Hand-over note: folding crop-spraying quadcopter frame with tank

The customer sprays orchards and terraced rice for smallholders. They want a folding four-rotor frame with a 10-litre tank. We deliver it wired, with avionics fitted. They add drive units, pump, nozzles and battery. Volume is 4,000 a year.

**Given parts**
- Drive units: 1.05 kg, 150 N peak thrust, 762 mm propellers. Each clamps on the last 60 mm of a round 40 mm tube, with its rotor axis 36 mm beyond the end.
- Battery: 44.4 V, 4.6 kg, about 220 × 130 × 90 mm. Current is 124 A in a climb and 240 A for moments.
- Pump: four M4 screws at 64 × 30 mm, fed by 12 mm hose. Spray hose is 8 mm.
- Camera: four M3 threads at 64 × 26 mm.

**Targets**
- Folded, without drives, within 700 × 700 mm and 650 mm high, for a pickup bed.
- One person opens or folds it without tools in two minutes.
- Folded arms stay put with drives fitted, even with the frame on its side.
- At least 200 mm between propeller tips.
- 100 mm clear above the ground between the landing supports, for stubble.
- Frame and tank, without avionics, at most 7 kg. Take-off mass at most 26 kg.
- Level landings at 3 g with a full tank.
- Pesticide mist, fertiliser, hosing down, sun, 0 to 45 °C.
- The tank is filled from a can, in gloves, without taking it off.
- A longer-armed frame will follow and should share the arm joints.
- Factory cost below €200 without avionics.

We are an ordinary drone-frame maker. We have moulding, machining, sheet-metal and assembly shops. Nearby suppliers do extrusion, casting, composites, blow and rotational moulding, rubber, foam, tube bending, circuit boards and finishing.

The designer's answer:

**What the loads ask**

Each rotor pulls up with 150 N at the end of a long arm, so bending of the arms rules the structure. Propellers of 762 mm with 200 mm between tips need rotor axes 962 mm apart. I put the axes 708 mm from the centre. Neighbours are then 1,416 / √2 = 1,001 mm apart, which leaves 239 mm. The tubes end at 672 mm, and the bare frame is 979 mm square. That is too wide for the pickup, so the arms must break somewhere.

In a 3 g landing, 26 kg gives 26 × 9.81 × 3 / 4 = 191 N on each of four legs.

**Which way the arms fold**

Folding the arms down beside the legs makes a compact package. But the pin then lies across the arm, thrust turns the joint about its free axis, and the latch alone must hold the whole moment. With a vertical pin, thrust bends the joint across its pin and the lock mainly keeps it shut. I choose vertical pins.

The joint faces lie 344 mm from the centre, with each pin 23.5 mm to the same side of its arm. Each arm swings 135° and the four tubes form a square round the body, their axes 277 mm from the centre. The slid-back locking sleeves reach 305 mm and the filler strap 330 mm, so the bare folded frame measures about 610 × 635 mm.

**A joint without play**

At the joint faces the moment is 150 N × 0.364 m = 55 N m. An over-centre latch is quicker, but it leaves whatever play wear gives it. I use a screwed sleeve that works like a union nut. The inner half carries a half-round tongue 38 mm long with coarse thread ridges, and the outer half lies in it. The sleeve pulls a 20° cone home and closes both halves together. The tongue's root is a half ring of 21.65 and 24.45 mm radius with a section modulus of about 2,210 mm³. If it carried everything, it would see 25 MPa, which glass-filled nylon takes even when moist. The lead is 6 mm, so three turns free the thread and the sleeve then slides away. An O-ring on the tube, squeezed from 3 to 2.55 mm, brakes the sleeve when shut.

Folded, a drive unit on its side weighs on the pin with 1.05 × 9.81 × 0.374 = 3.9 N m, and the arm adds a little. Six disc springs on the pin press two flanged brass bushes onto the outer half's knuckle. About 1,600 N should reach it, so 2 × 0.3 × 1,600 N × 5.9 mm gives about 5.7 N m, or 17 N of pull at the tube's end. The nut is set to that pull, because the friction coefficient is the uncertain part.

**Arms**

The outer arm is a bought carbon tube, 40 mm across with a 1.5 mm wall. Where it leaves its socket it sees 150 × 0.311 = 47 N m over 1,680 mm³, or 28 MPa. Aluminium would be strong enough but would add about 0.27 kg over four arms. The tube is bonded between socket and inner spigot. Two blind rivets on the neutral axis back up the glue.

The inner arm has to take screws, which a thin carbon wall won't. It is a 6063 extrusion, 36 × 40 mm, with 1.6 mm walls and four inner ribs that are drilled and tapped. Its weakest section is at the 10 mm cross hole near the joint, where about 1,350 mm³ remains. At 62 N m that is 46 MPa, even if the joint's socket takes nothing. The cost aim favours this: carbon only where mass sits far out, sawn aluminium elsewhere.

**One body in place of plates**

Two carbon plates with clamps would need no mould, but they bring many screws and leave the electrics open to mist. At 4,000 a year I can pay for a mould with four slides. The body is one ribbed PA6-GF30 moulding, 76 mm deep. It has four arm sockets, a central well for the distribution board and brass inserts for the screws. Draft runs through all its pockets. A rubber bung closes each arm's cable way, and a gasketed cover closes the well. A red ASA canopy lets the aerials see through; its holes are 4.1 mm for M3, to absorb the scatter of two mouldings.

**Tank, battery and legs**

If the tank hung from the body, a full tank and battery would hammer the leg sockets at each landing. I screw the tank to the legs, so its landing load goes straight down them. The battery lies on an aluminium plate in a bay on top, below the body. The filler sits 240 mm ahead of the centre, clear of the body. The skids reach 260 mm, so a can resting on the filler doesn't tip the frame.

The tank is rotationally moulded HDPE with a 3 mm wall. Blow moulding is faster but needs a dearer tool, and 23 threaded inserts have to be moulded in. A two-part rotational mould can't free a thread, so the neck is injection moulded and spin-welded on. The tank scatters in size, so clamps and legs have 6 mm holes for its M5 screws.

Legs and skids are 20 × 1.5 mm 6061 tube, with the legs splayed 21°. A leg is weakest at the tank screw's 6 mm hole: 191 N × 97 mm = 18.5 N m over about 220 mm³, or 84 MPa. Moulded clamps join the tubes, so no tube is welded or bent.

The threads of locking sleeve and filler cap are turned after moulding. That adds lathe time but avoids unscrewing cores.

**Leads**

Two heavy leads run from a 180 A plug (300 A peak) on a leg to the distribution board. Two power wires from there and a signal lead from the controller pass through each arm to a 60 A plug stowed in the tube. Folding draws an estimated 57 mm of lead, and waves and a coil give 75 mm. Pump and avionics outlets have 5 A fuses. The drive circuits have none and rely on the protection in battery and drives.

**Building and servicing it**

Inserts and board go into the body first, then bungs, arms and joints. The pins' nuts go on, the tubes are bonded, and the nuts are set to their pull before the sleeves go on. Each sleeve is then tightened and gets a shallow dimple, drilled opposite the notch in the joint's upper lug. Bottom cover, legs, the completed tank and skids follow, then avionics and canopy. Eight screws open the canopy. The main plug passes the 50 mm hole in the cover, so the board comes out with its leads on.

**Check against the brief**

The model that follows still lacks two things asked for below: a buffer for the folded arms and a fill line. Both hold up its release, and so do the limit for the sleeves' wear and the costing.

- Folded size: met, about 610 × 635 mm; height 567 mm.
- Propeller gap: met, 239 mm.
- Ground clearance: met, 117 mm under the outlet elbow.
- Thrust: met by calculation in tongue (25 MPa of the roughly 80 that moist nylon bears at 45 °C), tube (28 of several hundred) and inner arm (46 against a yield of 170). Glue joint, locking sleeve and the moulded sockets in joint and body are to be tested.
- Level 3 g landing: met in the legs at 84 MPa, against a yield of 240; leg sockets, clamps and tank inserts to be tested. The same force on the skids' tails alone would put some 930 N on each rear leg and bend it. I accept that, as the brief asks for level landings only.
- Arms stay folded: missed when the frame rests on its side. Against the weight of the drives alone the brake holds on paper, 5.7 against about 4 N m; to be tested wet and worn. The stop is only 11 mm from the pin, so 100 N at the tube's end puts 3.1 kN on it. Forcing a folded arm can break it. On its side, the frame with drives can rest part of its 11.2 kg on one arm, so a buffer farther from the pin must take that push. Its place has to be worked out, clear of sleeve and drive, and so has a fit that lets it touch before the stop does.
- Frame mass: to be weighed. The aim is 6.1 kg. I estimate 7.0 kg with avionics and plugs, which weigh 0.4 kg, so about 6.6 kg without them. The leads come on top and may use up most of the margin.
- Take-off mass: missed with a full tank. 7.0 + 10 + 4.6 + 4.2 = 25.8 kg leaves 0.2 kg, and leads, pump and nozzles weigh more than that. Some liquid has to stay behind. The tank must get a fill line, set for the heaviest mix once leads, pump and nozzles are weighed; does the customer accept less than 10 litres per flight?
- Tank: 10 litres, an estimated 11 to the brim; to be measured. The 84 mm mouth with its strainer takes a can, and the 122 mm scalloped cap suits gloves.
- Two minutes without tools: four sleeves of three turns; to be tested.
- Given parts: met. The 40 mm tube ends, pump inserts, camera holes, hose fittings and battery bay match the sizes given.
- Chemicals, washing, sun, 0 to 45 °C: to be tested. The fold joint is unsealed, so each arm drains through a 3 mm hole, and the plastic threads of sleeve and tongue will wear. Worn-out ones could let an arm fold in flight, so the dimple in each sleeve shows against its notch how much farther than at first the sleeve now turns. One flute farther means 6 / 36 = 0.17 mm of wear; tests have to set how many flutes make both the sleeve and the inner half due for replacement.
- Shared joints: prepared; their strength with longer arms is to be tested. Each joint carries a parking clip for longer arms. These tubes end short of it, so here it is dead weight.
- Cost: not costed. Parts, tools and assembly have to be added up against the €200 before release. The single body moulding, sawn tubes, rotational tank and simple mould cores serve it.

design.py (build123d, millimetres) builds the pieces and their assembly, and ends with product, the parts list, where each made piece names the folder of its shop programs. Its other words: bodies: what moves as one, the first standing still; joins: how the copies of a body hold; joints: a tree, each at 0 in the pose drawn; after: joints that move first; holds_by: the pair that keeps a setting, or hand, or load; stops: copies that meet at the end of a range; cables: drawn only; order: each copy with the way it comes from, and how far; show: about six seconds of the product at work; comes_out: pulls right out; slings: cloth or cord fast to two bodies; in_place: wound, tied or threaded where it sits; carries: the load of its use; yearly: how many are made in a year; spec: the ratings, loads, sizes and flows of such a product; tools: tool points with their payload. Part 1 of 3:

FILE: design.py
"""Folding four-arm spray drone frame with a 10 litre tank. The usual avionics are fitted; drives, pump and battery are not."""

import functools
import math

from build123d import *


# Layout
ARM_ANGLES = (45, 135, 225, 315)
ARM_Z = 484  # height of the arm axes
TUBE_END_R = 672
ROTOR_R = 708  # half of the wheelbase: where a drive unit's thrust acts
JOINT_R = 344  # where the hinge halves butt
FOLD_ANGLE = 135
DRAFT = 0.7
RIB_DRAFT = 0.55

# Screws, nuts and inserts
CLEAR = {3: 3.4, 4: 4.5}
NUT_FLATS, NUT_H, NUT_COLLAR = 5.5, 2.4, 1.6  # ISO 10511 M3
WASHER_M5 = (10, 5.3, 1)  # ISO 7089
INSERT_D, INSERT_L = {3: 4, 4: 5.6}, {3: 6, 4: 8}  # the holes of heat-set brass inserts, whose knurls are 4.6 and 6.3 across

# Plan of canopy and body: the half at +x, from the nose (the filler's end) to the tail, (x, y, corner radius)
PLAN = [(0, -176.5, 600), (59.5, -172.5, 12), (144.5, -87.5, 12), (123.3, 0, 4), (144.5, 87.5, 12), (59.5, 172.5, 12), (0, 176.5, 600)]

# Canopy, from the face that presses the seal
CANOPY_WALL, CANOPY_DRAFT, CANOPY_BLEND = 2, 2, 2
SKIRT_H, SKIRT_WALL, LEDGE_INSET = 4, 1.2, 4.1
CANOPY_INSET = -0.5  # the skirt stands 0.9 off the body, for the scatter of both mouldings and the swelling of nylon
SPINE = (48.5, -15, 620, 400)  # height and y of the apex, radius along, radius across
FRONT_SHOULDER = (38.5, -15, 620, 423)
REAR_SHOULDER = (34, 0, 880, 423)
SPINE_HALF, SPINE_FLANK = 55, 48
EAR_H, EAR_FLANK = 8, 22
EAR_LINE = ((121, 12), (82.5, 178))
CREASE = ((67, 29, 28.2), (124, -3, 15.5), (67, 21, 32.2))  # two points on the foot of the cross step, one on its top
CANOPY_SCREWS = [(65, 149, 14), (126, 64, 6.8), (126, -64, 15), (74, -138, 17.5)]  # x, y, height of the seat
SEAT_D, SEAT_FLOOR, CANOPY_HOLE = 7.6, 2.4, 4.1  # wide holes take up the scatter of two mouldings
SEAL_T, SEAL_W, SEAL_GAP, SEAL_INSET = 2.5, 3, 1.6, 1

# Body, from the level of the arm axes
BODY_TOP, BODY_BOTTOM, CHAMFER_Z = 33, -43, -29
BODY_INSET = 1.7
DECK_Z, DECK_T = -22, 2
RIB_TOP, RIB_TIP = 27, 1.2
PAD_HALF, PAD_Y, PAD_TOP = 36, (86, 146), 20
WELL_HALF, WELL_DIAGONAL, WELL_FLOOR, WELL_MOUTH_D = 61, 62, 2.4, 80
CHANNEL_HALF = 24
SOCKET_WALL, SOCKET_PLAY, SPIGOT_R = 2.7, 0.2, 178
BODY_FACE_R = 162.5
ARM_SCREW_R = (116, 149)
ARM_SEAT_Z = 23
BUNG_R, BUNG_L, BUNG_T, BUNG_SEAT = 90, 8, 2, -0.9  # a bung shuts each cable way
WEEP_R, WEEP_D = 103, 3  # and outside it the arm drains
SECTOR_RIBS = [  # they turn so as to meet the slanted walls squarely
    ((WELL_HALF, 0), (124, 0)), ((74, 39), (87, 26), (130, 26)), ((87, 26), (87, 0)), ((100, 64), (110, 54), (110, 26)), ((112.5, 77), (125.5, 64), (139, 64)),
    ((0, WELL_HALF), (0, PAD_Y[0])), ((0, PAD_Y[1]), (0, 176)), ((PAD_HALF, PAD_Y[0]), (43, 79)), ((PAD_HALF, 116), (48, 116), (64, 100)), ((48, 116), (81, 149)),
    ((PAD_HALF, PAD_Y[1]), (PAD_HALF, 175)), ((PAD_HALF, 136), (52, 136), (73, 157)),
]
PAD_RIBS = [((0, PAD_Y[0]), (0, PAD_Y[1])), ((0, 116), (PAD_HALF, 116))]
CROSS_RIB_R = (80, 98, 130, *ARM_SCREW_R)
PLATE_SCREW = (57, 37)
BOARD_SCREW_R, BOARD_Z, BOARD_T, BOARD_HALF = 47, -31, 2, 53
COVER_SCREW_R, COVER_HALF, COVER_T, COVER_RIM, COVER_DEPTH = 54, 61, 2, 3, 7
COVER_GASKET_D, COVER_GASKET_T, COVER_GROOVE = (83, 91), 2, 1.3
GROMMET_D = 50  # the main plug passes the hole, so the board comes out with its leads on
BODY_GATE = (47, 21)  # along and across an arm
CAMERA_SCREW = (18, -158)
CAMERA_HOLES = [(x, z) for x in (-32, 32) for z in (12, 38)]
CAMERA_W, CAMERA_Y, CAMERA_T, CAMERA_H, CAMERA_FOOT = 102, -177, 4.4, 52, 3

# Inner arm
ARM_W, ARM_FLAT, ARM_L, ARM_ROOT_R = 36, 17, 216, 106
ARM_H, ARM_WALL, ARM_RIB_T, ARM_RIB_W = 40, 1.6, 7.3, 6.5  # four ribs inside take the screws and keep their tips off the leads
ARM_ARC = ((ARM_H / 2) ** 2 + ((ARM_W - ARM_FLAT) / 2) ** 2) / (ARM_W - ARM_FLAT)
COLLAR_D, COLLAR_END_R, COLLAR_RIBS = 55, 181, 48
RING_W, RING_T, RING_STRETCH, HOSE_D, EYE_WALL = 8, 1.6, 0.9, 8, 2
RUBBER_GRIP, BARB, COLLAR_STRETCH = 0.2, 0.3, 0.5  # a side
INNER_RING_R = (239, 239, 231, 231)

# Fold joint, from the butting faces, x outward along the arm
PIN = (-9.5, 23.5)
PIN_D, PIN_L = 6, 70  # ISO 7379 shoulder screw
HINGE_START, HINGE_WALL = -77, 2.75
ARM_END = ARM_ROOT_R + ARM_L - JOINT_R
HINGE_SCREW_X, PORT_X, PORT_D, PORT_CAP_D = (-65, -34), -49.5, 10, 14
HINGE_ROW = [(x, 0) for x in HINGE_SCREW_X]
RIM_D, RIM_BORE, RIM_H = 11.6, 8.2, 1.6  # round each screw's head
HINGE_FLAT, HINGE_SIDE = ARM_H / 2 + HINGE_WALL, ARM_W / 2 + HINGE_WALL
BLOCK_L, BLOCK_Y, BLOCK_HALF = 13, -26, 25
LUG_IN, LUG_OUT, LUG_POCKET = 24.3, 31.5, 4.5
LUG = [(0, -8), (0, 31.5, 6.5), (-28, 31.5, 4), (-29, 6, 4), (-BLOCK_L, -4), (-BLOCK_L, -8)]
LUG_POCKETS = [[(-9, -5), (-2.5, -5), (-2.5, 19), (-9, 16)], [(-11, 0), (-11, 15), (-13, 15.5), (-20, 5.5)], [(-22, 6.5), (-15, 17), (-16.5, 18.3), (-26, 18.3), (-26, 9)], [(-26, 20.3), (-17, 20.3), (-17, 29), (-25.5, 29)]]
WEB_POCKETS = [(4, 11.4), (11.6, 13), (19.2, 13)]  # height, depth
WEB_POCKET_X = (-26.6, -23.6)
KNUCKLE_R, KNUCKLE_HALF, KNUCKLE_RELIEF = 7.5, 22.7, 0.5
NOSE_OFF, NOSE_X, NOSE_CORE = 8, (-3, 1.5), (-4.7, -2.1, 4, 28.6, 1)  # the face that stops the fold, 11 mm out from the pin
# The pin's nut draws the flanges of both bushes onto the knuckle: their friction is to hold a folded arm against its own and its drive unit's weight, however the frame is tilted, but not against the frame's weight resting on the arm
DISC_SPRING, DISC_NESTED, DISC_GROUPS, DISC_STACK = (12.5, 6.2, 0.7), 3, 2, 4.35  # DIN 2093 A 12.5; 4.8 high when free, so that the pin's shoulder guides every disc
BUSH_D, BUSH_SEAT_D, BUSH_L, BUSH_FLANGE_D = 9, 9.08, 7.7, 15
BUSH_FLANGE_T = LUG_IN - KNUCKLE_HALF  # pressed home, the flange fills the room between lug and knuckle
BUSH_END = KNUCKLE_HALF + BUSH_FLANGE_T + BUSH_L
THRUST_WASHER = (12, 6.1, 1)  # DIN 988
STACK_WASHER = (12, 6.1, 1.5)  # DIN 988; it slides over the shoulder's end and carries the nut's force to the discs
TONGUE_L, SHELL_R, SHELL_ROOT_R, SHELL_PLAY, SOCKET_R, SOCKET_END = 38, 24.1, 24.45, 0.25, 21.6, 53
SEAT_X, SEAT_ANGLE, SEAT_END_R = 46.5, 20, 22.3  # the cone that the sleeve draws itself onto; it backs the socket's mouth
TUBE_SPIGOT_L, TUBE_SPIGOT_T, GLUE_GAP = 10, 2.1, 0.1
RIVET_X, RIVET_SEAT, RIVET_D, RIVET_HEAD = (24, 36), 22.4, 4, (8, 1.3)  # ISO 15983, under the sleeve
SLEEVE_CORD = 3  # the O-ring that brakes the sleeve over its last half turn
LOCK_LEAD, LOCK_START, LOCK_TURNS = 6, 2, 3  # trapezoidal thread, 30 degrees
LOCK_CREST_R, LOCK_ROOT_R, LOCK_TIP = 25.7, 25.95, 2
SLEEVE_D, SLEEVE_TAIL_D, SLEEVE_X, SLEEVE_FLUTES = 56, 49, (1.5, 62.5), 36
WEAR_DIMPLE, WEAR_NOTCH = (3, 0.6), (1.6, 0.8)  # across, deep: in the sleeve and in the upper lug; they part as the threads wear
TUBE_D, TUBE_WALL, TUBE_L = 40, 1.5, 320
TUBE_START = TUBE_END_R - TUBE_L - JOINT_R
TUBE_RING_X = 150.5
CLIP_Y, CLIP_REACH, CLIP_W, CLIP_WALL, CLIP_FOOT, CLIP_SCREW_Z = -53, 8.5, 12.6, 4.2, 4.5, 11
CLIP_SHOULDER, CLIP_SKEW = 8, 20  # the foot ends in a slanted shoulder

# Landing gear; places on a leg count from the skid's axis
SKID_X, SKID_Z, SKID_L = 271, 20, 520
LEG_D, LEG_WALL, LEG_L, LEG_Y, LEG_FOOT = 20, 1.5, 420, 67.5, 13
LEG_SPLAY = 21
FOAM_D, FOAM_WALL, FOAM_START = 40, 10.5, 90
CLAMP_R, SLIT = 13, 1.5
EAR_X, EAR_R, EAR_HALF, EAR_SEAT = 14.5, 4.5, 9, 5.6
CROSS_SEAT = 12.5
TEE_HALF, TEE_H, TEE_EAR, TEE_GAP = 17.5, 45, (13.6, 34), 0.3
TANK_CLAMP_S, TANK_CLAMP_L, TANK_CLAMP_TURN, TANK_CLAMP_EAR = 271, 34, 30, 10
TANK_PAD, TANK_PAD_W, TANK_PAD_L = 31, 16, 26
TANK_HOLE = 6  # for M5: wide, to take up the tank's scatter
HOSE_CLIP_S, HOSE_CLIP_W, HOSE_CLIP_Y, LUG_SCREW_X, LUG_HALF = 335, 10, 18, 16, EAR_SEAT
HOLDER_RINGS, CRADLE_WALL, MAIN_PLUG = (0, 42), 2.8, (20, 44, 30)  # a QS10 plug
LEG_TOP_S = (ARM_Z + BODY_BOTTOM - SKID_Z) / math.cos(math.radians(LEG_SPLAY))
LEG_TOP_X = SKID_X - LEG_TOP_S * math.sin(math.radians(LEG_SPLAY))
LEG_END = LEG_FOOT + LEG_L - LEG_TOP_S
LEG_SOCKET_L, LEG_SOCKET_EAR, LEG_PIN = 54, -46, -30
FLANGE_X, FLANGE_HALF, FLANGE_T = (-19, 17), 24.5, 4
FLANGE_HOLES = [(x, y) for x in (-12, 11) for y in (-18.5, 18.5)]

# Tank, from its belt
TANK_Z, TANK_WALL, TANK_BLEND = 230, 3, 6
TANK_INSERTS = {4: (8, 10), 5: (12, 13)}  # closed hexagon nuts, moulded in: across flats, length
BELT = [(50, -246), (162, -126), (162, 118), (72, 176)]
TANK_TOP, TANK_DECK, TANK_SKIRT, SKIRT_SCALE, SUMP_Z, SUMP_Y, SUMP_SCALE = 76, 60, -12, 0.988, -72, -10, 0.24
LEDGE = [(140, -146), (172, -103), (172, 83), (140, 126)]
LEDGE_Z, LEDGE_SLOPE = (-7, 6), 30
TOWER_R, TOWER_SPREAD, TOWER_TOP = 67, 7, 88
BAY_HALF, BAY_END = 90, -138
RECESS_Y, RECESS_HALF, RECESS_Z = -4, 20, 36
STRAP_Y, STRAP_W, STRAP_T, STRAP_X = (-66, 66), 25, 1.2, 72
TRAY_HALF, TRAY_Y, TRAY_TIP, TRAY_T = 84, (-134, 140), 179, 2
TRAY_STOP, TRAY_STOP_Y = 20, -112
TRAY_SCREWS = [(x, -125) for x in (-66, 66)]  # ahead of the stop
TRAY_DIMPLES = [(x, 120) for x in (-60, 60)]  # the rear screws sink below the battery's way
DIMPLE_D, DIMPLE_H, DIMPLE_SLOPE = 18, 4, 30
TRAY_HOLE, TRAY_WASHER = 6, (12, 4.3, 1.6)  # wide holes under DIN 7349 washers take up the tank's scatter; the plate still bears on its inserts
PUMP_INSERTS = [(x, z) for x in (-32, 32) for z in (18, 46)]
SHOULDER_INSERTS = [(x, y) for x in (-113, 113) for y in (-88, 88)]  # for accessories, as are those under the tail
BELLY_INSERTS = [(x, y) for x in (-28, 28) for y in (118, 150)]
OUTLET_D, OUTLET_T, OUTLET_L, OUTLET_SCREW_R, DRAIN_D = 47, 4, 14, 18, 16
OUTLET_O_RING, OUTLET_GROOVE = (20, 3), 2.3
PORT_THREAD = (13.157, 1.337)  # G1/4, ISO 228

# Filler, from the foot of the neck
NECK_Y, NECK_R, NECK_H, NECK_FOOT = -240, 54.8, 39.5, 1.5
NECK_MOUTH_R, NECK_WALL, NECK_COLLAR_R, NECK_COLLAR_H, TANK_MOUTH_D = 42, 2.6, 54.4, 4, 94
CAP_LEAD, NECK_THREAD_Z, NECK_TURNS, THREAD_RAMP = 6, 21, 2, 20  # trapezoidal, 30 degrees; the neck's ridge runs out over 20 degrees at each end
NECK_CREST_R, NECK_TIP, CAP_CREST_R, CAP_ROOT_R, CAP_TIP = 56.9, 2, 55.3, 57.2, 2.8  # the crests overlap by 1.6
CAP_THREAD_Z, CAP_RELIEF = NECK_THREAD_Z + 0.47, (31, 38.6)  # the lower flanks touch
CAP_D, CAP_Z, CAP_T, CAP_SCALLOPS = 122, (16, 44), 2.9, 12
CAP_PANEL_R, CAP_SPOKE = (21, 49.5), 19
HUB_D, HUB_NECK_D, HUB_H, HUB_T, VENT_D = 32, 20, 2.4, 2.2, 12
CAP_GATE_R, CAP_GATE_D = 8, 2.2
TETHER_W, TETHER_T, TETHER_REACH = 14, 2, 90
BAND_R, BAND_H, BAND_T, BAND_SCREW = 57.2, 13, 2.5, (-64, 7)
BAND_SLIT, BAND_EAR, BAND_TAPER = 3, EAR_SEAT, 1
GASKET_D, GASKET_T = (99, 111), 2.5
STRAINER_R, STRAINER_RIM, STRAINER_DEPTH, STRAINER_T = 38.6, 48.6, 55, 1.3

# Electrics
AVIONICS_PLATE, AVIONICS_T = (128, 86), 2
XT60_R, XT60_PITCH, XT60_BODY = 30, 7.2, (15.6, 8.2, 8)  # Amass XT60
XT30_Y, XT30_PITCH, XT30_BODY = 34, 5, (10.2, 5.2, 6)  # Amass XT30
MAIN_PAD_Y, MAIN_PAD_HOLE, MAIN_WIRE_D, DRIVE_WIRE_D, SIGNAL_D, AERIAL_WIRE_D = 7.5, 6.2, 8.5, 4.2, 2.4, 1.4
DRIVE_WAYS = [(XT60_PITCH / 2, -2), (-XT60_PITCH / 2, -2), (0, 5)]  # in the bung: plus, minus, signal
PUMP_WAYS, CAMERA_WAY = [(x, 17) for x in (3, 7.5, 12)], (8, -17)  # in the grommet
CONTROLLER, POWER_MODULE, RECEIVER, BUS_HUB, RADIO = (48, 72, 17), (36, 52, 14), (36, 50, 13), (56, 40, 15), (60, 46, 20)
SIDE_UNIT_X, PAD_UNIT_Y = 44, 118
SATELLITE, PATCH, STRIP, STRIP_X = (50, 14), (36, 10), (5, 46, 1), 33
SEALED_PLUG, PUMP_PLUG_AT, CAMERA_PLUG_AT = (11, 26), (7.5, 84, -20), (8, -118, -14)  # across, long; they hang under the body
COIL_X, COIL_R, COIL_PITCH = 64, 12, 90
STOW_X = 290  # the arm's plug waits here inside the tube

UP = (Align.CENTER, Align.CENTER, Align.MIN)
QUADRANTS = ((1, 1), (-1, 1), (-1, -1), (1, -1))


def lean(depth, angle=DRAFT):
    """How far a face at that angle moves sideways over a depth."""
    return depth * math.tan(math.radians(angle))


def polar(radius, angle):
    return radius * math.cos(math.radians(angle)), radius * math.sin(math.radians(angle))


def level(z):
    return Plane.XY.offset(z)


def station(x):
    return Plane.YZ.offset(x)


def both_sides(half):
    """A whole outline from its half at +x."""
    return [*half, *((-x, *rest) for x, *rest in reversed(half) if x)]


def figure(plane, corners, inset=0):
    """A closed outline through corners (x, y) or (x, y, radius). An anticlockwise one can be moved inward by inset."""
    points, radii = [], []
    for before, corner, after in zip([corners[-1], *corners], corners, [*corners[1:], corners[0]]):
        here = Vector(corner[:2])
        a, b = (here - Vector(before[:2])).normalized(), (Vector(after[:2]) - here).normalized()
        points.append(here + Vector(-a.Y - b.Y, a.X + b.X) * (inset / (1 + a.dot(b))))
        radius = corner[2] if len(corner) > 2 else 0
        radii.append(radius and max(radius - math.copysign(1, a.cross(b).Z) * inset, min(radius, 1)))
    with BuildSketch(plane) as sketch:
        Polygon(*points, align=None)
        for point, radius in zip(points, radii):
            if radius:
                fillet(sketch.vertices().sort_by_distance(point)[0], radius)
    return sketch.sketch


def oblong(x0, x1, y0, y1, radius=0):
    return [(x0, y0, radius), (x1, y0, radius), (x1, y1, radius), (x0, y1, radius)]


def octagon(half, diagonal, radius=0):
    short = diagonal * math.sqrt(2) - half
    return both_sides([(short, -half, radius), (half, -short, radius), (half, short, radius), (short, half, radius)])


def disc(plane, d, *places):
    with BuildSketch(plane) as sketch:
        with Locations(*(places or [(0, 0)])):
            Circle(d / 2)
    return sketch.sketch


def hexagon(plane, flats, *places, turn=0):
    with BuildSketch(plane) as sketch:
        with Locations(*(places or [(0, 0)])):
            RegularPolygon(flats / 2, 6, major_radius=False, rotation=turn)
    return sketch.sketch


def drafted(sketch, depth, angle=DRAFT, both=False, mode=Mode.ADD):
    """Extrudes a sketch so that it narrows away from its plane; a negative angle widens it."""
    prisms = []
    for outline in sketch.faces():
        neutral = Plane(outline.center(), z_dir=outline.normal_at() * math.copysign(1, depth))
        with BuildPart() as prism:
            extrude(outline, depth)
            draft([face for face in prism.faces() if abs(face.normal_at().dot(neutral.z_dir)) < 0.5], neutral, angle)
            if both:
                mirror(about=neutral)
        prisms.append(prism.part)
    add(prisms, mode=mode)


def spin(profile, mode=Mode.ADD):
    """Revolves a profile of (radius, z) about the z axis."""
    return revolve(figure(Plane.XZ, profile), Axis.Z, mode=mode)


def pins(places, d, z0, z1, draft=DRAFT, mode=Mode.ADD):
    """Upright bosses or holes that are d across at z0 and narrow toward z1."""
    r0, r1 = d / 2, d / 2 - lean(abs(z1 - z0), draft)
    with Locations(*[(x, y, min(z0, z1)) for x, y in places]):
        if draft:
            Cone(*((r0, r1) if z1 > z0 else (r1, r0)), abs(z1 - z0), align=UP, mode=mode)
        else:
            Cylinder(r0, abs(z1 - z0), align=UP, mode=mode)


def insert_seats(places, size, z, way, core_to=None):
    """The core pins for heat-set inserts in the face at z; they run on to core_to."""
    depth = INSERT_L[size] + 1.5
    pins(places, INSERT_D[size], z, z + way * depth, 0)
    if core_to is not None:
        pins(places, size + 0.7, z + way * depth, core_to, RIB_DRAFT)


def thread_ridge(radii, widths, lead, z, start, sweep_angle, ramp=0):
    """A right-hand ridge about the z axis, on the helix that passes angle 0 at height z. Its ends run out over the angle ramp."""
    with BuildPart() as ridge:
        with BuildLine():
            path = Helix(lead, lead * sweep_angle / 360, radii[0])
        sweep(figure(Plane.XZ, [(radii[0], -widths[0] / 2), (radii[1], -widths[1] / 2), (radii[1], widths[1] / 2), (radii[0], widths[0] / 2)]), path, is_frenet=True)
        if ramp:
            low, clear = radii[0] + (radii[1] - radii[0]) / 4, radii[1] + (radii[1] - radii[0]) / 3
            for end, way in ((0, 1), (sweep_angle, -1)):
                wedge = [polar(low, end - way), polar(clear, end + way * ramp), polar(2 * clear - low, end - way)]
                extrude(figure(level(lead * (end + way * ramp / 2) / 360), wedge), widths[0] / 2 + 0.6, both=True, mode=Mode.SUBTRACT)
    return ridge.part.moved(Location((0, 0, z + lead * start / 360), (0, 0, start)))


# Canopy and body


def plan(z, inset):
    return figure(level(z), both_sides(PLAN), inset)


def plan_prism(z0, z1, inset0, inset1, mode=Mode.ADD):
    """The plan from z0 to z1, with sides that lean from one inset to the other."""
    drafted(plan(z0, inset0), z1 - z0, math.degrees(math.atan((inset1 - inset0) / abs(z1 - z0))), mode=mode)


def dome(size, wall, half=160, flank=90):
    """A doubly curved crown, lowered by wall; beyond half its sides fall away at the flank's angle."""
    height, y, along, across = size
    top, radius = height - wall, across - wall
    half -= lean(wall, flank / 2)
    edge = top - radius + math.sqrt(radius**2 - half**2)
    foot = half + lean(70, 90 - flank)
    with BuildPart() as crown:
        with BuildSketch(Plane.XZ.offset(-y)) as section:
            with BuildLine():
                ThreePointArc((-half, edge), (0, top), (half, edge))
                Polyline((half, edge), (foot, edge - 70), (-foot, edge - 70), (-half, edge))
            make_face()
        axis = Axis((0, y, height - along), (1, 0, 0))
        revolve(section.sketch.rotate(axis, -22), axis, 44)
    return crown.part


def canopy_form(wall, inset, bottom):
    """The canopy as a solid: spine, two pairs of shoulders and the ears, inside the plan."""
    (x0, y0), (x1, y1) = EAR_LINE
    ear_step = Plane((x0, y0, EAR_H), z_dir=Vector(y1 - y0, x0 - x1, lean(math.dist(*EAR_LINE), EAR_FLANK)))
    a, b, c = map(Vector, CREASE)
    cross_step = Plane(a, z_dir=(c - a).cross(b - a))
    with BuildPart() as shoulders:
        add(dome(REAR_SHOULDER, wall))
        split(bisect_by=ear_step.offset(-wall), keep=Keep.BOTTOM)
        split(bisect_by=Plane.XZ.offset(25), keep=Keep.BOTTOM)
        extrude(figure(level(EAR_H - wall), oblong(0, 160, -20, 190)), -40)
        with BuildPart():
            add(dome(FRONT_SHOULDER, wall))
            split(bisect_by=cross_step.offset(-wall), keep=Keep.BOTTOM)
        split(bisect_by=station(30))
    with BuildPart() as form:
        add(dome(SPINE, wall, SPINE_HALF, SPINE_FLANK))
        add(shoulders.part)
        mirror(shoulders.part, Plane.YZ)
        drafted(plan(bottom, inset), 60, CANOPY_DRAFT, mode=Mode.INTERSECT)
    return form.part


def creases(part):
    """The edges at which two faces meet at an angle."""
    beside = {}
    for face in part.faces():
        for edge in face.edges():
            beside.setdefault(edge, []).append(face.normal_at(edge @ 0.5))
    return [edge for edge, normals in beside.items() if normals[0].get_angle(normals[-1]) > 3]


def make_canopy():
    with BuildPart() as canopy:
        add(canopy_form(0, CANOPY_INSET, -SKIRT_H))
        fillet([edge for edge in creases(canopy.part) if edge.center().Z > 0], CANOPY_BLEND)
        add(canopy_form(CANOPY_WALL, LEDGE_INSET, -1), mode=Mode.SUBTRACT)
        drafted(plan(-SKIRT_H, CANOPY_INSET + SKIRT_WALL), SKIRT_H, 1.5, mode=Mode.SUBTRACT)
        with BuildPart() as bosses:
            for x, y, z in CANOPY_SCREWS:
                pins([(x, y), (-x, y)], SEAT_D + 3.4, z + 6, z - SEAT_FLOOR, 2)
            add(canopy_form(CANOPY_WALL / 2, LEDGE_INSET / 2, -1), mode=Mode.INTERSECT)
        for x, y, z in CANOPY_SCREWS:
            pins([(x, y), (-x, y)], SEAT_D + 0.6, z + 8, z, 2, Mode.SUBTRACT)
            pins([(x, y), (-x, y)], CANOPY_HOLE, z, z - SEAT_FLOOR, 0, Mode.SUBTRACT)
    return canopy.part


def make_canopy_seal():
    """A self-adhesive strip, stuck under the canopy's ledge along the skirt and butted; z = 0 on the ledge."""
    with BuildPart() as seal:
        extrude(plan(0, SEAL_INSET), -SEAL_T)
        extrude(plan(0, SEAL_INSET + SEAL_W), -SEAL_T, mode=Mode.SUBTRACT)
    return seal.part


def arm_section(x, grow=0):
    """The inner arm's section, grown all round: two flats joined by two arcs."""
    top, radius, centre = ARM_H / 2 + grow, ARM_ARC + grow, ARM_W / 2 - ARM_ARC
    corner = centre + math.sqrt(radius**2 - top**2)
    with BuildSketch(station(x)) as section:
        with BuildLine():
            for side in (1, -1):
                ThreePointArc((side * corner, -side * top), (side * (centre + radius), 0), (side * corner, side * top))
                Line((side * corner, side * top), (-side * corner, side * top))
        make_face()
    return section.sketch


def ribs(lines, root_z, tip_z):
    """Drafted ribs along the lines, to be left standing in a room."""
    root = RIB_TIP / 2 + lean(abs(tip_z - root_z), RIB_DRAFT)
    section = [(-root, root_z), (root, root_z), (RIB_TIP / 2, tip_z), (-RIB_TIP / 2, tip_z)]
    bars = []
    for a, b in lines:
        way = (Vector(b) - Vector(a)).normalized()
        with BuildPart() as bar:
            extrude(figure(Plane(Vector(a) - way * 0.3, x_dir=(-way.Y, way.X, 0), z_dir=way), section), math.dist(a, b) + 0.6)
        bars.append(bar.part)
    return bars


def all_quadrants(paths):
    lines = [line for path in paths for line in zip(path, path[1:])]
    return sorted({tuple(sorted((sx * x, sy * y) for x, y in line)) for line in lines for sx, sy in QUADRANTS})


def round_the_arms(*places):
    """Places (along, across) of one arm, repeated on all four."""
    return [(x * c - y * s, x * s + y * c) for c, s in (polar(1, angle) for angle in ARM_ANGLES) for x, y in places]


PLATE_SCREWS = [(sx * PLATE_SCREW[0], sy * PLATE_SCREW[1]) for sx, sy in QUADRANTS]
BOARD_SCREWS = [polar(BOARD_SCREW_R, angle) for angle in (0, 90, 180, 270)]
COVER_SCREWS = round_the_arms((COVER_SCREW_R, 0))
COVER_WEEP = (0, -GROMMET_D / 2 - 5.5)
CAMERA_SCREWS = [(side * CAMERA_SCREW[0], CAMERA_SCREW[1]) for side in (1, -1)]
ARM_SCREWS = round_the_arms(*[(r, 0) for r in ARM_SCREW_R])
LEG_SCREWS = [[(sx * (LEG_TOP_X + x), sy * (LEG_Y + y)) for sx, sy in QUADRANTS] for x, y in FLANGE_HOLES]
LEG_BOSS_D = 11
LEG_BOSS_TOPS = (DECK_Z, -ARM_H / 2 - SOCKET_WALL, DECK_Z, -DECK_T / 2)
POSTS = [(side * x, y, BODY_TOP + SEAL_GAP + z - SEAT_FLOOR) for x, y, z in CANOPY_SCREWS for side in (1, -1)]


def on_each_arm(part):
    return [part.rotate(Axis.Z, angle) for angle in ARM_ANGLES]


def arm_seat(floor, mouth):
    """A drafted socket for the inner arm, with four straight lands under the screws and a lead-in."""
    entry = mouth - math.copysign(3, mouth - floor)
    wide = SOCKET_PLAY + lean(abs(mouth - floor))
    with BuildPart() as seat:
        loft([arm_section(floor, SOCKET_PLAY + 0.1), arm_section(mouth, wide + 0.05)], ruled=True)
        with BuildPart(mode=Mode.SUBTRACT):
            with BuildSketch(station(floor)):
                Rectangle(ARM_RIB_W, 2 * ARM_H)
                Rectangle(2 * ARM_W, ARM_RIB_W)
            extrude(amount=mouth - floor)
            extrude(arm_section(floor, SOCKET_PLAY), mouth - floor, dir=(1, 0, 0), mode=Mode.SUBTRACT)
            loft([arm_section(entry, SOCKET_PLAY - 0.2), arm_section(mouth, wide + 0.6)], ruled=True, mode=Mode.SUBTRACT)
    return seat.part


@functools.cache
def socket_tube():
    with BuildPart() as tube:
        extrude(arm_section(WELL_DIAGONAL + 1, SOCKET_WALL), SPIGOT_R - WELL_DIAGONAL - 1)
    return tube.part


@functools.cache
def socket_bore():
    """The arm's seat, the bung's seat, and the cable way from it to the well."""
    with BuildPart() as bore:
        add(arm_seat(ARM_ROOT_R, SPIGOT_R))
        loft([arm_section(BUNG_R, BUNG_SEAT), arm_section(ARM_ROOT_R, BUNG_SEAT + 0.2)], ruled=True)
        loft([arm_section(WELL_DIAGONAL - 3, BUNG_SEAT - 1), arm_section(BUNG_R, BUNG_SEAT - 0.7)], ruled=True)
    return bore.part


def cross_ribs():
    ends = round_the_arms(*[(r, side * (CHANNEL_HALF + 1)) for r in CROSS_RIB_R for side in (1, -1)])
    return list(zip(ends[::2], ends[1::2]))


@functools.cache
def posts():
    """The posts of the canopy and of the controller plate."""
    with BuildPart() as tall:
        for x, y, top in POSTS:
            pins([(x, y)], 8.6, -36.5, top, 0.6)
        pins(PLATE_SCREWS, 8.2, 0, BODY_TOP)
    return tall.part


def upper_room():
    """The pockets of the body's upper face: a trough behind the outer wall, and the rib grid."""
    deck = DECK_Z + DECK_T
    with BuildPart() as channel:
        drafted(figure(level(-40), oblong(40, 170, -CHANNEL_HALF - 2.4, CHANNEL_HALF + 2.4)), 40 + DECK_T / 2, RIB_DRAFT)
        add(socket_tube())
    ends = round_the_arms(*[(r, side * (CHANNEL_HALF + 1)) for side in (1, -1) for r in (50, 165)])
    with BuildPart() as room:
        plan_prism(CHAMFER_Z + 1, BODY_TOP + 1, 5, 4.3)
        plan_prism(CHAMFER_Z + 1, -36, 5, 10)
        plan_prism(-37, deck, 11.6, 11.9, Mode.SUBTRACT)
        add(on_each_arm(channel.part), mode=Mode.SUBTRACT)
        drafted(figure(level(deck - 1), octagon(WELL_HALF + 2.3, WELL_DIAGONAL + 2.3)), RIB_TOP + 2 - deck, RIB_DRAFT, mode=Mode.SUBTRACT)
        for y0, y1 in (PAD_Y, (-PAD_Y[1], -PAD_Y[0])):
            drafted(figure(level(deck - 1), oblong(-PAD_HALF, PAD_HALF, y0, y1), -1.4), PAD_TOP - deck + 1, RIB_DRAFT, mode=Mode.SUBTRACT)
        add(ribs(all_quadrants(SECTOR_RIBS) + cross_ribs() + list(zip(ends[::2], ends[1::2])), -38, RIB_TOP), mode=Mode.SUBTRACT)
        pins(ARM_SCREWS, 12.4, 12, RIB_TOP + 1, mode=Mode.SUBTRACT)
        pins(LEG_SCREWS[3], 10, -38, 2, mode=Mode.SUBTRACT)
        pins(LEG_SCREWS[2], LEG_BOSS_D, -38, deck - 1, mode=Mode.SUBTRACT)
        add(posts(), mode=Mode.SUBTRACT)
    return room.part


def lower_room():
    """The pockets of the underside: under the deck, the arm sockets and the two pads."""
    below = BODY_BOTTOM - 1
    with BuildPart() as channel:
        drafted(figure(level(below), oblong(40, BODY_FACE_R - 3.8, -CHANNEL_HALF - 0.4, CHANNEL_HALF + 0.4)), -DECK_T / 2 - below, RIB_DRAFT)
        add(socket_tube(), mode=Mode.SUBTRACT)
    ends = round_the_arms(*[(r, side * (CHANNEL_HALF + 1)) for side in (1, -1) for r in (50, 165)])
    with BuildPart() as room:
        plan_prism(below, DECK_Z, 13.4, 13.7)
        add(ribs(list(zip(ends[::2], ends[1::2])), 0, below), mode=Mode.SUBTRACT)
        add(on_each_arm(channel.part))
        for y0, y1 in (PAD_Y, (-PAD_Y[1], -PAD_Y[0])):
            drafted(figure(level(below), oblong(-PAD_HALF, PAD_HALF, y0, y1), 0.4), PAD_TOP - DECK_T - below, RIB_DRAFT)
        drafted(figure(level(below), octagon(WELL_HALF + 1.4, WELL_DIAGONAL + 1.4)), -below, -RIB_DRAFT, mode=Mode.SUBTRACT)
        add(ribs(all_quadrants(SECTOR_RIBS + PAD_RIBS) + cross_ribs(), PAD_TOP, below), mode=Mode.SUBTRACT)
        pins(ARM_SCREWS, 12.6, -12, below, mode=Mode.SUBTRACT)
        pins(sum(LEG_SCREWS, []), LEG_BOSS_D + 0.5, 0, below, mode=Mode.SUBTRACT)
        pins(CAMERA_SCREWS, 8.6, DECK_Z, below, mode=Mode.SUBTRACT)
        pins([post[:2] for post in POSTS], 9.4, DECK_Z, below, mode=Mode.SUBTRACT)
    return room.part


def well_room():
    floor = BODY_BOTTOM + WELL_FLOOR
    with BuildPart() as room:
        drafted(figure(level(BODY_TOP), octagon(WELL_HALF, WELL_DIAGONAL)), floor - BODY_TOP, RIB_DRAFT)
        pins(BOARD_SCREWS, 8.2, floor, BOARD_Z, mode=Mode.SUBTRACT)
        pins(COVER_SCREWS, 8.2, floor, BOARD_Z - 2.5, mode=Mode.SUBTRACT)
        pins([(0, 0)], WELL_MOUTH_D, floor, BODY_BOTTOM, 2)
    return room.part


def body_holes():
    with BuildPart() as holes:
        for x, y, top in POSTS:
            insert_seats([(x, y)], 3, top, -1, 13)
            pins([(x, y)], 5.6, BODY_BOTTOM - 1, 10.5, 0.6)
        for places, top in zip(LEG_SCREWS, LEG_BOSS_TOPS):
            insert_seats(places, 4, BODY_BOTTOM, 1, top - 0.5)
        insert_seats(PLATE_SCREWS, 3, BODY_TOP, -1, 17.8)
        insert_seats(BOARD_SCREWS, 3, BOARD_Z, -1, BODY_BOTTOM + 2.4)
        insert_seats(COVER_SCREWS, 3, BODY_BOTTOM, 1)
        insert_seats(CAMERA_SCREWS, 3, BODY_BOTTOM, 1, DECK_Z - 0.5)
        pins(ARM_SCREWS, 8.8, RIB_TOP + 2, ARM_SEAT_Z)
        pins(ARM_SCREWS, 9, BODY_BOTTOM - 1, -ARM_SEAT_Z)
        pins(ARM_SCREWS, CLEAR[4], -ARM_SEAT_Z, ARM_SEAT_Z, 0)
        pins(round_the_arms((WEEP_R, 0)), WEEP_D, -ARM_SEAT_Z, -ARM_H / 4, 0)
    return holes.part


@functools.cache
def body_blank():
    """The body as a solid block, with its four spigots and its posts."""
    with BuildPart() as blank:
        plan_prism(CHAMFER_Z, BODY_TOP, BODY_INSET + 1, BODY_INSET)
        plan_prism(CHAMFER_Z, BODY_BOTTOM, BODY_INSET + 1, 10.5)
        pins(LEG_SCREWS[2], LEG_BOSS_D + 0.3, CHAMFER_Z, BODY_BOTTOM)
        add([*on_each_arm(socket_tube()), posts()])
    return blank.part


def make_body():
    with BuildPart() as body:
        add(body_blank())
        add([upper_room(), lower_room(), well_room(), body_holes(), *on_each_arm(socket_bore())], mode=Mode.SUBTRACT)
    return body.part


def make_bottom_cover():
    """A shallow pan under the well, with a groove for its gasket and a weep hole."""
    mouth, (bore, outside) = WELL_MOUTH_D / 2, COVER_GASKET_D
    with BuildPart() as cover:
        drafted(figure(Plane.XY, octagon(COVER_HALF, COVER_HALF, 8)), -COVER_RIM, 3)
        spin([(0, 0), (mouth + 2, 0), (mouth - 4.5, -COVER_DEPTH, 3), (0, -COVER_DEPTH)])
        spin([(0, 0), (mouth - 1.5, 0), (mouth - 6, COVER_T - COVER_DEPTH, 1), (0, COVER_T - COVER_DEPTH)], Mode.SUBTRACT)
        spin([(bore / 2 - 1, 0), (bore / 2 - 0.9, -COVER_GROOVE), (outside / 2 + 0.5, -COVER_GROOVE), (outside / 2 + 0.6, 0)], Mode.SUBTRACT)
        pins([(0, 0)], GROMMET_D, 0, -COVER_DEPTH, 0, Mode.SUBTRACT)
        pins([COVER_WEEP], WEEP_D, 0, -COVER_DEPTH, 0, Mode.SUBTRACT)
        pins(COVER_SCREWS, CLEAR[3], 0, -COVER_RIM, 0, Mode.SUBTRACT)
        pins(round_the_arms(BODY_GATE), 8, 0, -0.6, 30, Mode.SUBTRACT)  # room for the stub of the body's sprue, whichever way round
    return cover.part


def make_cover_gasket():
    """Self-adhesive on the side that lies in the groove.."""
    bore, outside = COVER_GASKET_D
    with BuildPart() as gasket:
        tube(outside, (outside - bore) / 2, 0, COVER_GASKET_T)
    return gasket.part


def make_arm_bung():
    """A rubber cup that shuts an arm's cable way and grips its three leads."""
    grip = BUNG_SEAT + 2 * RUBBER_GRIP
    with BuildPart() as bung:
        loft([arm_section(0, BUNG_SEAT), arm_section(BUNG_L, grip + 0.1)], ruled=True)
        loft([arm_section(BUNG_T, BUNG_SEAT - BUNG_T), arm_section(BUNG_L, grip - BUNG_T + 0.1)], ruled=True, mode=Mode.SUBTRACT)
        extrude(disc(station(0), DRIVE_WIRE_D, *DRIVE_WAYS[:2]), BUNG_T, mode=Mode.SUBTRACT)
        extrude(disc(station(0), SIGNAL_D, DRIVE_WAYS[2]), BUNG_T, mode=Mode.SUBTRACT)
    return bung.part


def make_camera_mount():
    """An upright plate on a foot, z = 0 against the body's underside."""
    back = CAMERA_Y - CAMERA_T
    with BuildPart() as mount:
        drafted(figure(level(-CAMERA_FOOT), oblong(-CAMERA_W / 2, CAMERA_W / 2, back, CAMERA_Y)), CAMERA_H, RIB_DRAFT)
        fillet(mount.faces().sort_by(Axis.Z)[-1].edges().sort_by(SortBy.LENGTH)[:2], 7)
        drafted(figure(level(-CAMERA_FOOT), both_sides([(44, back + 1), (44, CAMERA_Y + 5), (26, CAMERA_SCREW[1] + 7, 5)])), CAMERA_FOOT, 2)
        pins(CAMERA_SCREWS, CLEAR[3], 0, -CAMERA_FOOT, 0, Mode.SUBTRACT)
        extrude(disc(Plane.XZ.offset(-CAMERA_Y), CLEAR[3], *CAMERA_HOLES), CAMERA_T, mode=Mode.SUBTRACT)
    return mount.part


def make_controller_plate():
    with BuildPart() as plate:
        with BuildSketch():
            RectangleRounded(*AVIONICS_PLATE, 6)
            with Locations(*PLATE_SCREWS):
                Circle(CLEAR[3] / 2, mode=Mode.SUBTRACT)
            with GridLocations(44, 26, 3, 2):
                SlotOverall(22, 10, mode=Mode.SUBTRACT)
        extrude(amount=AVIONICS_T)
    return plate.part


# Arms

ARM_TAPS = [*ARM_SCREW_R, *(JOINT_R + x for x in HINGE_SCREW_X)]


def arm_profile():
    with BuildSketch(station(0)) as hollow:
        add(station(0).to_local_coords(arm_section(0, -ARM_WALL)))
        with Locations((0, ARM_H / 2), (0, -ARM_H / 2)):
            RectangleRounded(ARM_RIB_W, 2 * ARM_RIB_T, 1, mode=Mode.SUBTRACT)
        with Locations((ARM_W / 2, 0), (-ARM_W / 2, 0)):
            RectangleRounded(2 * ARM_RIB_T, ARM_RIB_W, 1, mode=Mode.SUBTRACT)
    return arm_section(0) - hollow.sketch


def make_inner_arm():
    """x = 0 at the end that stands in the body."""
    with BuildPart() as arm:
        extrude(arm_profile(), ARM_L, dir=(1, 0, 0))
        pins([(r - ARM_ROOT_R, 0) for r in ARM_TAPS], 4, -ARM_H, ARM_H, 0, Mode.SUBTRACT)
        pins([(JOINT_R + PORT_X - ARM_ROOT_R, 0)], PORT_D, -ARM_H, ARM_H, 0, Mode.SUBTRACT)
        extrude(disc(Plane.XZ, 4, *[(r - ARM_ROOT_R, 0) for r in ARM_TAPS[2:]]), ARM_W, both=True, mode=Mode.SUBTRACT)
    return arm.part


def make_root_collar():
    """x = 0 against the body."""
    length = COLLAR_END_R - BODY_FACE_R
    with BuildPart() as collar:
        extrude(disc(station(0), COLLAR_D), length)
        chamfer(collar.faces().sort_by(Axis.X)[-1].edges(), 1.2)
        with BuildSketch(station(0)):
            with PolarLocations(COLLAR_D / 2, COLLAR_RIBS):
                Rectangle(1.4, 1.5)
        extrude(amount=length, mode=Mode.SUBTRACT)
        extrude(arm_section(0, SOCKET_WALL - COLLAR_STRETCH), SPIGOT_R - BODY_FACE_R, mode=Mode.SUBTRACT)
        extrude(arm_section(0, -COLLAR_STRETCH), length, mode=Mode.SUBTRACT)
    return collar.part


def hose_jaws(plane, wall=2):
    """A C that snaps over the hose; it opens toward -y of the plane."""
    with BuildSketch(plane) as jaws:
        Circle(HOSE_D / 2 + wall)
        mouth = HOSE_D * 0.4
        Circle(HOSE_D / 2, mode=Mode.SUBTRACT)
        Polygon((-mouth, 0), (-mouth, -3.4), (-mouth - 1.5, -7), (mouth + 1.5, -7), (mouth, -3.4), (mouth, 0), align=None, mode=Mode.SUBTRACT)
    return jaws.sketch


def hose_ring(outside, inside):
    """A soft band round an arm, with a closed eye for the spray hose underneath."""
    eye = (0, -ARM_H / 2 - 1 - RING_T - HOSE_D / 2)
    with BuildPart() as ring:
        extrude(outside, RING_W)
        extrude(disc(station(-RING_W / 2), HOSE_D + 2 * EYE_WALL, eye), RING_W)
        extrude(disc(station(-RING_W / 2), HOSE_D + 0.2, eye), RING_W, mode=Mode.SUBTRACT)
        extrude(inside, RING_W, mode=Mode.SUBTRACT)
    return ring.part


def make_arm_hose_ring():
    return hose_ring(arm_section(-RING_W / 2, RING_T), arm_section(-RING_W / 2, -RING_STRETCH))


def make_tube_hose_ring():
    return hose_ring(disc(station(-RING_W / 2), TUBE_D + 2 * RING_T), disc(station(-RING_W / 2), TUBE_D - 2 * RING_STRETCH))


def barb(r, z):
    """The profile of a barb on a plug's stem that points toward -z."""
    return [(r, z), (r + BARB, z - 0.4), (r, z - 1.6)]


def make_port_plug():
    """z = 0 on the hinge's flat."""
    r, depth = PORT_D / 2 + RUBBER_GRIP, HINGE_WALL + 3
    with BuildPart() as plug:
        spin([(0, 1.6), (PORT_CAP_D / 2, 1.6, 1), (PORT_CAP_D / 2, 0), (r, 0), *barb(r, -HINGE_WALL - 0.4), (r - 0.7, -depth), (3, -depth), (2.8, 0), (0, 0)])
    return plug.part


def fork_gap():
    """The room between the lugs: the knuckle's seat, and the face that its nose meets when folded, which leans as the nose does."""
    x, y = PIN
    (ax, ay), (bx, by) = polar(NOSE_OFF, FOLD_ANGLE + 90), polar(30, FOLD_ANGLE)
    seat = [(x + dx, y + dy) for dx, dy in (polar(NOSE_OFF / math.cos(math.radians(11)), FOLD_ANGLE + 101), (-BLOCK_L - x, -NOSE_OFF - 0.5))]
    corners = [(TONGUE_L + 5, 1.5), (TONGUE_L + 5, 50), (x + ax + bx, 50), (x + ax + bx, y + ay + by), *seat, (-BLOCK_L + 0.2, 1.5)]
    with BuildPart() as gap:
        drafted(figure(Plane.XY, corners), LUG_IN, RIB_DRAFT, both=True)
    return gap.part


def hinge_bore():
    """The arm's seat with its lead-in, and the cable way to the butting face."""
    with BuildPart() as bore:
        add(arm_seat(ARM_END, HINGE_START))
        loft([arm_section(ARM_END, -0.8), arm_section(0, -1.1)], ruled=True)
    return bore.part


def web_pockets():
    """The coring of the web between the lugs."""
    with BuildPart() as pockets:
        for z, depth in WEB_POCKETS:
            for side in (1, -1):
                drafted(figure(Plane.XZ.offset(-33), oblong(*WEB_POCKET_X, side * z - 2.6, side * z + 2.6)), depth, 1)
    return pockets.part.solids()


def make_inner_hinge():
    lug_draft = lean(LUG_OUT)
    with BuildPart() as hinge:
        # socket on the inner arm, with a bead at its mouth
        extrude(arm_section(HINGE_START, HINGE_WALL), -BLOCK_L - HINGE_START)
        extrude(arm_section(HINGE_START, HINGE_WALL + 0.5), 5)
        extrude(disc(Plane.XZ, RIM_D, *HINGE_ROW), HINGE_SIDE + RIM_H, both=True)
        for side in (1, -1):
            pins(HINGE_ROW, RIM_D, side * (HINGE_FLAT - 1), side * (HINGE_FLAT + RIM_H), 8)
        # tongue with its thread ridges
        with BuildPart():
            revolve(figure(Plane.XY, [(0, SOCKET_R - 2), (TONGUE_L, SOCKET_R - 2), (TONGUE_L, SHELL_R - 0.4), (TONGUE_L - 3, SHELL_R), (0, SHELL_ROOT_R)]), Axis.X)
            for turn in range(LOCK_TURNS):
                add(Plane.YZ * thread_ridge((LOCK_CREST_R - 1.7, LOCK_CREST_R), (LOCK_TIP + 0.7, LOCK_TIP - 0.2), LOCK_LEAD, LOCK_START + turn * LOCK_LEAD, 85, 190))
            split(bisect_by=Plane.XZ)
        # block, and the lugs with the web between them
        with BuildPart():
            drafted(figure(Plane.XY, LUG, -lug_draft), LUG_OUT, both=True)
            drafted(figure(Plane.XY, oblong(-BLOCK_L, 0, BLOCK_Y - 1, 0), -lug_draft), BLOCK_HALF, both=True)
            split(bisect_by=station(0), keep=Keep.BOTTOM)
            split(bisect_by=Plane.XZ.offset(-BLOCK_Y), keep=Keep.BOTTOM)
        with BuildPart(mode=Mode.SUBTRACT):
            extrude(disc(station(0), 2 * SOCKET_R + 0.1), TONGUE_L)
            add([fork_gap(), hinge_bore(), *web_pockets()])
        with BuildPart(mode=Mode.SUBTRACT):  # over the web, two pockets run down to the socket
            for side in (1, -1):
                for pocket in LUG_POCKETS[1:3]:
                    drafted(figure(level(side * LUG_OUT), pocket), -side * 24, 1)
            split(bisect_by=station(-BLOCK_L - 1.8), keep=Keep.BOTTOM)
            extrude(arm_section(HINGE_START, HINGE_WALL), -HINGE_START, mode=Mode.SUBTRACT)
        with BuildPart(mode=Mode.SUBTRACT):
            for side in (1, -1):
                for pocket in LUG_POCKETS:
                    drafted(figure(level(side * LUG_OUT), pocket), -side * LUG_POCKET, 1)
                drafted(figure(level(side * LUG_OUT), oblong(-10, -3, -6, -0.5)), -side * (LUG_OUT - 21.5), 1)
                pins([PIN], BUSH_D, side * LUG_OUT, side * LUG_IN, 0)
                pins(HINGE_ROW, CLEAR[4], side * 15, side * LUG_IN, 0)
                pins(HINGE_ROW, RIM_BORE, side * HINGE_FLAT, side * (HINGE_FLAT + RIM_H), 0)
                extrude(disc(Plane.XZ.offset(side * HINGE_SIDE), RIM_BORE, *HINGE_ROW), side * RIM_H)
                pins([(PORT_X, 0)], PORT_D, side * 15, side * LUG_IN, 0)
                # coring of the block
                seat = Plane.XZ.offset(-BLOCK_Y)
                drafted(figure(seat, oblong(-10.5, -2.5, side * 19.3 - 3.3, side * 19.3 + 3.3)), -11.5, 1)
                drafted(figure(seat.offset(-11.5), oblong(-10.2, -2.8, side * 21.2 - 1.1, side * 21.2 + 1.1)), -5, 1)
                extrude(disc(seat, INSERT_D[3], (-BLOCK_L / 2, side * CLIP_SCREW_Z)), -INSERT_L[3] - 2.5)
            drafted(figure(seat, oblong(-10.5, -2.5, -6.5, 6.5)), -6.3, 1)
            extrude(disc(Plane.XZ, CLEAR[4], *HINGE_ROW), ARM_W / 2 + 4, both=True)
            extrude(figure(level(LUG_OUT - WEAR_NOTCH[1]), oblong(-5, 1, -WEAR_NOTCH[0] / 2, WEAR_NOTCH[0] / 2)), 2)
    return hinge.part


def on_seat(r):
    """Where along the arm the sleeve's seat has that radius."""
    return SEAT_X + lean(SHELL_R - r, 90 - SEAT_ANGLE)


def rivet_holes():
    """They lie on the neutral axis of the arm, in the thick half of the socket."""
    places = [(x, 0) for x in RIVET_X]
    with BuildPart() as holes:
        extrude(disc(Plane.XZ.offset(-RIVET_SEAT), RIVET_D + 0.1, *places), RIVET_SEAT - TUBE_D / 4)
        extrude(disc(Plane.XZ.offset(-RIVET_SEAT), RIVET_HEAD[0] + 0.6, *places), -4)
    return holes.part

def outer_hinge_blank():
    """The tube is bonded between the socket and a spigot, and riveted."""
    x, y = PIN
    heel, collar, nose = -BLOCK_L + 0.5, TONGUE_L + 0.5, y + NOSE_OFF
    bore, spigot, tip = TUBE_D / 2 + GLUE_GAP, TUBE_D / 2 - TUBE_WALL - GLUE_GAP, TUBE_START + TUBE_SPIGOT_L
    with BuildPart() as knuckle:
        with BuildSketch(mode=Mode.PRIVATE) as outline:
            with Locations(PIN):
                Circle(KNUCKLE_R)
            Polygon((heel, y), (heel, 6), (heel + 3, 6), (x, y), (NOSE_X[0], y), (NOSE_X[0], 6), (0.3, 6), (0.3, nose - 3.5), (NOSE_X[1], nose - 2), (NOSE_X[1], nose), (NOSE_X[0], nose), (x, y + KNUCKLE_R - 0.5), align=None)
        drafted(outline.sketch, KNUCKLE_HALF, RIB_DRAFT, both=True)
        for side in (1, -1):
            drafted(figure(level(side * KNUCKLE_HALF), oblong(*NOSE_CORE)), side * (1 - KNUCKLE_HALF), RIB_DRAFT, mode=Mode.SUBTRACT)
    with BuildPart() as hinge:
        revolve(figure(Plane.XZ, [(0, 0), (SOCKET_END, 0), (SOCKET_END, SEAT_END_R - 0.3), (SOCKET_END - 0.3, SEAT_END_R), (on_seat(SEAT_END_R), SEAT_END_R), (SEAT_X, SHELL_R),
                                  (collar, SHELL_R), (collar, SOCKET_R), (0, SOCKET_R)]), Axis.X)
        with BuildPart():  # the half shell that makes the tongue up to a full round
            revolve(figure(Plane.XZ, [(heel, 0), (collar, 0), (collar, SHELL_R), (0, SHELL_ROOT_R), (0, SOCKET_R), (heel, SOCKET_R)]), Axis.X)
            extrude(figure(Plane.XY, [(heel, 2), (0, 2), (0, 0.3), (collar, 0.3), (collar, 30), (heel, 30)]), 30, both=True, mode=Mode.INTERSECT)
        add(knuckle.part)
        revolve(figure(Plane.XZ, [(heel - 6, 0), (SOCKET_END, 0), (SOCKET_END, bore + 0.2), (SOCKET_END - 18, bore), (TUBE_START, bore), (TUBE_START, spigot), (tip - 1, spigot - 0.1), (tip, spigot - 0.6),
                                  (tip, spigot - TUBE_SPIGOT_T + 0.15), (TUBE_START - 1, spigot - TUBE_SPIGOT_T), (TUBE_START - 3, spigot + 0.4), (heel - 6, spigot + 0.7)]), Axis.X, mode=Mode.SUBTRACT)
        add(rivet_holes(), mode=Mode.SUBTRACT)
        for side in (1, -1):
            pins([PIN], PIN_D - 0.3, side * KNUCKLE_HALF, 0, 0.8, Mode.SUBTRACT)
            pins([PIN], BUSH_D, side * KNUCKLE_HALF, side * (KNUCKLE_HALF - KNUCKLE_RELIEF), 45, Mode.SUBTRACT)  # the flange brakes on the outer ring only
    return hinge.part


def make_outer_hinge():
    with BuildPart() as hinge:
        add(outer_hinge_blank())
        pins([PIN], PIN_D, -KNUCKLE_HALF, KNUCKLE_HALF, 0, Mode.SUBTRACT)
    return hinge.part


@functools.cache
def sleeve_blank():
    """The lock sleeve as moulded; z runs along the arm from the butting faces."""
    mouth, tail = SLEEVE_X
    r, flute = SLEEVE_D / 2, SLEEVE_D / 2 - 0.15
    wide, narrow, lip = SHELL_R + SHELL_PLAY, SEAT_END_R + SHELL_PLAY, SOCKET_END + SLEEVE_CORD + 1.5
    with BuildPart() as sleeve:
        spin([(SHELL_ROOT_R + SHELL_PLAY + 0.1, mouth), (r + 0.3, mouth), (r - 0.2, 42, 10), (SLEEVE_TAIL_D / 2 + 0.2, 56), (SLEEVE_TAIL_D / 2, tail, 0.8), (TUBE_D / 2 + 0.4, tail), (TUBE_D / 2 + 0.5, lip),
              (narrow, lip), (narrow + 0.07, on_seat(narrow + 0.07)), (wide, on_seat(wide))])
        with BuildPart(mode=Mode.SUBTRACT):
            with BuildPart(mode=Mode.PRIVATE) as groove:
                loft([figure(level(z), [(floor, -0.8), (floor + 2, -2), (floor + 2, 2), (floor, 0.8)], inset) for z, floor, inset in ((4, flute, 0), (50, flute - 0.25, -0.25))], ruled=True)
            with PolarLocations(0, SLEEVE_FLUTES):
                add(groove.part)
    return sleeve.part


def make_lock_sleeve():
    with BuildPart() as sleeve:
        add(sleeve_blank())
        # the wear dimple is drilled once the sleeve is tight on its own joint, opposite the notch in the lug
        extrude(disc(Plane.XZ.offset(WEAR_DIMPLE[1] - SLEEVE_D / 2), WEAR_DIMPLE[0], (0, 6)), -2, mode=Mode.SUBTRACT)
        flank = lean(LOCK_ROOT_R - SHELL_R + 0.5, 15)
        for turn in range(-1, LOCK_TURNS + 1):  # cut on the lathe for want of an unscrewing core
            add(thread_ridge((SHELL_R - 0.5, LOCK_ROOT_R), (LOCK_TIP + 2 * flank, LOCK_TIP), LOCK_LEAD, LOCK_START + turn * LOCK_LEAD, 0, 360), mode=Mode.SUBTRACT)
    return sleeve.part


def make_hinge_bush():
    """z = 0 under the flange, which lies inside the fork and brakes the knuckle. A straight knurl keeps the seat from turning in its lug; drawn plain"""
    length, r, bore = BUSH_L, BUSH_SEAT_D / 2, PIN_D / 2
    with BuildPart() as bush:
        spin([(bore, -length), (r - 0.4, -length), (r, 0.4 - length), (r, 0), (BUSH_FLANGE_D / 2, 0), (BUSH_FLANGE_D / 2, BUSH_FLANGE_T - 0.2), (BUSH_FLANGE_D / 2 - 0.2, BUSH_FLANGE_T),
              (bore + 0.3, BUSH_FLANGE_T), (bore, BUSH_FLANGE_T - 0.3)])
    return bush.part


def make_parking_clip():
    """Common to the whole series: this frame's short tubes end before it, and only the brake at the pin holds them, which isn't enough when the frame rests on an arm.
    In the hinge's y and z, x = 0 in the middle of its width. Its jaws are."""
    r = TUBE_D / 2
    tip = math.sqrt(r * r - (CLIP_REACH - 2.5) ** 2)
    edge = CLIP_Y - CLIP_REACH
    with BuildPart() as clip:
        drafted(figure(station(0), oblong(CLIP_Y + 6, BLOCK_Y, -BLOCK_HALF, BLOCK_HALF)), CLIP_W / 2, 1, both=True)
        for side in (1, -1):
            split(bisect_by=Plane((0, BLOCK_Y - CLIP_SHOULDER, side * BLOCK_HALF), z_dir=(-lean(1, CLIP_SKEW), -1, side)), keep=Keep.BOTTOM)
        drafted(disc(station(0), 2 * (r + CLIP_WALL), (CLIP_Y, 0)), CLIP_W / 2, 1, both=True)
        with BuildPart(mode=Mode.SUBTRACT):
            drafted(disc(station(0), TUBE_D, (CLIP_Y, 0)), CLIP_W / 2, -1, both=True)
            mouth = [(edge + 2.5, -tip), (edge + 2.5, tip), (edge, tip + 1.4), (edge, 30), (edge - 30, 30), (edge - 30, -30), (edge, -30), (edge, -tip - 1.4)]
            drafted(figure(station(0), mouth), CLIP_W / 2, -1, both=True)
        for side in (1, -1):
            for face in (1, -1):
                reach = CLIP_SHOULDER + face * lean(CLIP_W / 2, CLIP_SKEW) / 2 - 1.2
                corners = [(BLOCK_Y - 2.2, side * 16), (BLOCK_Y - 2.2, side * 22.8), (BLOCK_Y - reach, side * 22.8), (BLOCK_Y - 12, side * (10.8 + reach)), (BLOCK_Y - 11.5, side * 16)]
                drafted(figure(station(face * CLIP_W / 2), corners), -face * 5, 1, mode=Mode.SUBTRACT)
        for face in (1, -1):
            drafted(figure(station(face * CLIP_W / 2), oblong(BLOCK_Y - 4.8, BLOCK_Y - 2.2, -6, 6)), -face * 5, 1, mode=Mode.SUBTRACT)
        screws = [(0, side * CLIP_SCREW_Z) for side in (1, -1)]
        extrude(disc(Plane.XZ.offset(-BLOCK_Y), CLEAR[3], *screws), CLIP_FOOT, mode=Mode.SUBTRACT)
        extrude(disc(Plane.XZ.offset(CLIP_FOOT - BLOCK_Y), 6.4, *screws), 14, mode=Mode.SUBTRACT)
    return clip.part


# Landing gear: z runs up the leg, x outboard


def tube(d, wall, z0, z1):
    with BuildSketch(level(z0)) as ring:
        Circle(d / 2)
        Circle(d / 2 - wall, mode=Mode.SUBTRACT)
    return extrude(ring.sketch, z1 - z0)


def make_leg():
    """z = 0 at its foot."""
    with BuildPart() as leg:
        tube(LEG_D, LEG_WALL, 0, LEG_L)
        extrude(disc(Plane.YZ, TANK_HOLE, (0, TANK_CLAMP_S - LEG_FOOT)), LEG_D, both=True, mode=Mode.SUBTRACT)
        extrude(disc(Plane.XZ, CLEAR[3], (0, LEG_TOP_S + LEG_PIN - LEG_FOOT)), LEG_D, both=True, mode=Mode.SUBTRACT)
    return leg.part


def make_skid():
    with BuildPart() as skid:
        tube(LEG_D, LEG_WALL, -SKID_L / 2, SKID_L / 2)
        extrude(disc(Plane.YZ, CLEAR[3], (0, LEG_Y), (0, -LEG_Y)), LEG_D, both=True, mode=Mode.SUBTRACT)
    return skid.part


def make_skid_sleeve():
    with BuildPart() as sleeve:
        tube(FOAM_D, FOAM_WALL, 0, SKID_L / 2 - FOAM_START)
    return sleeve.part
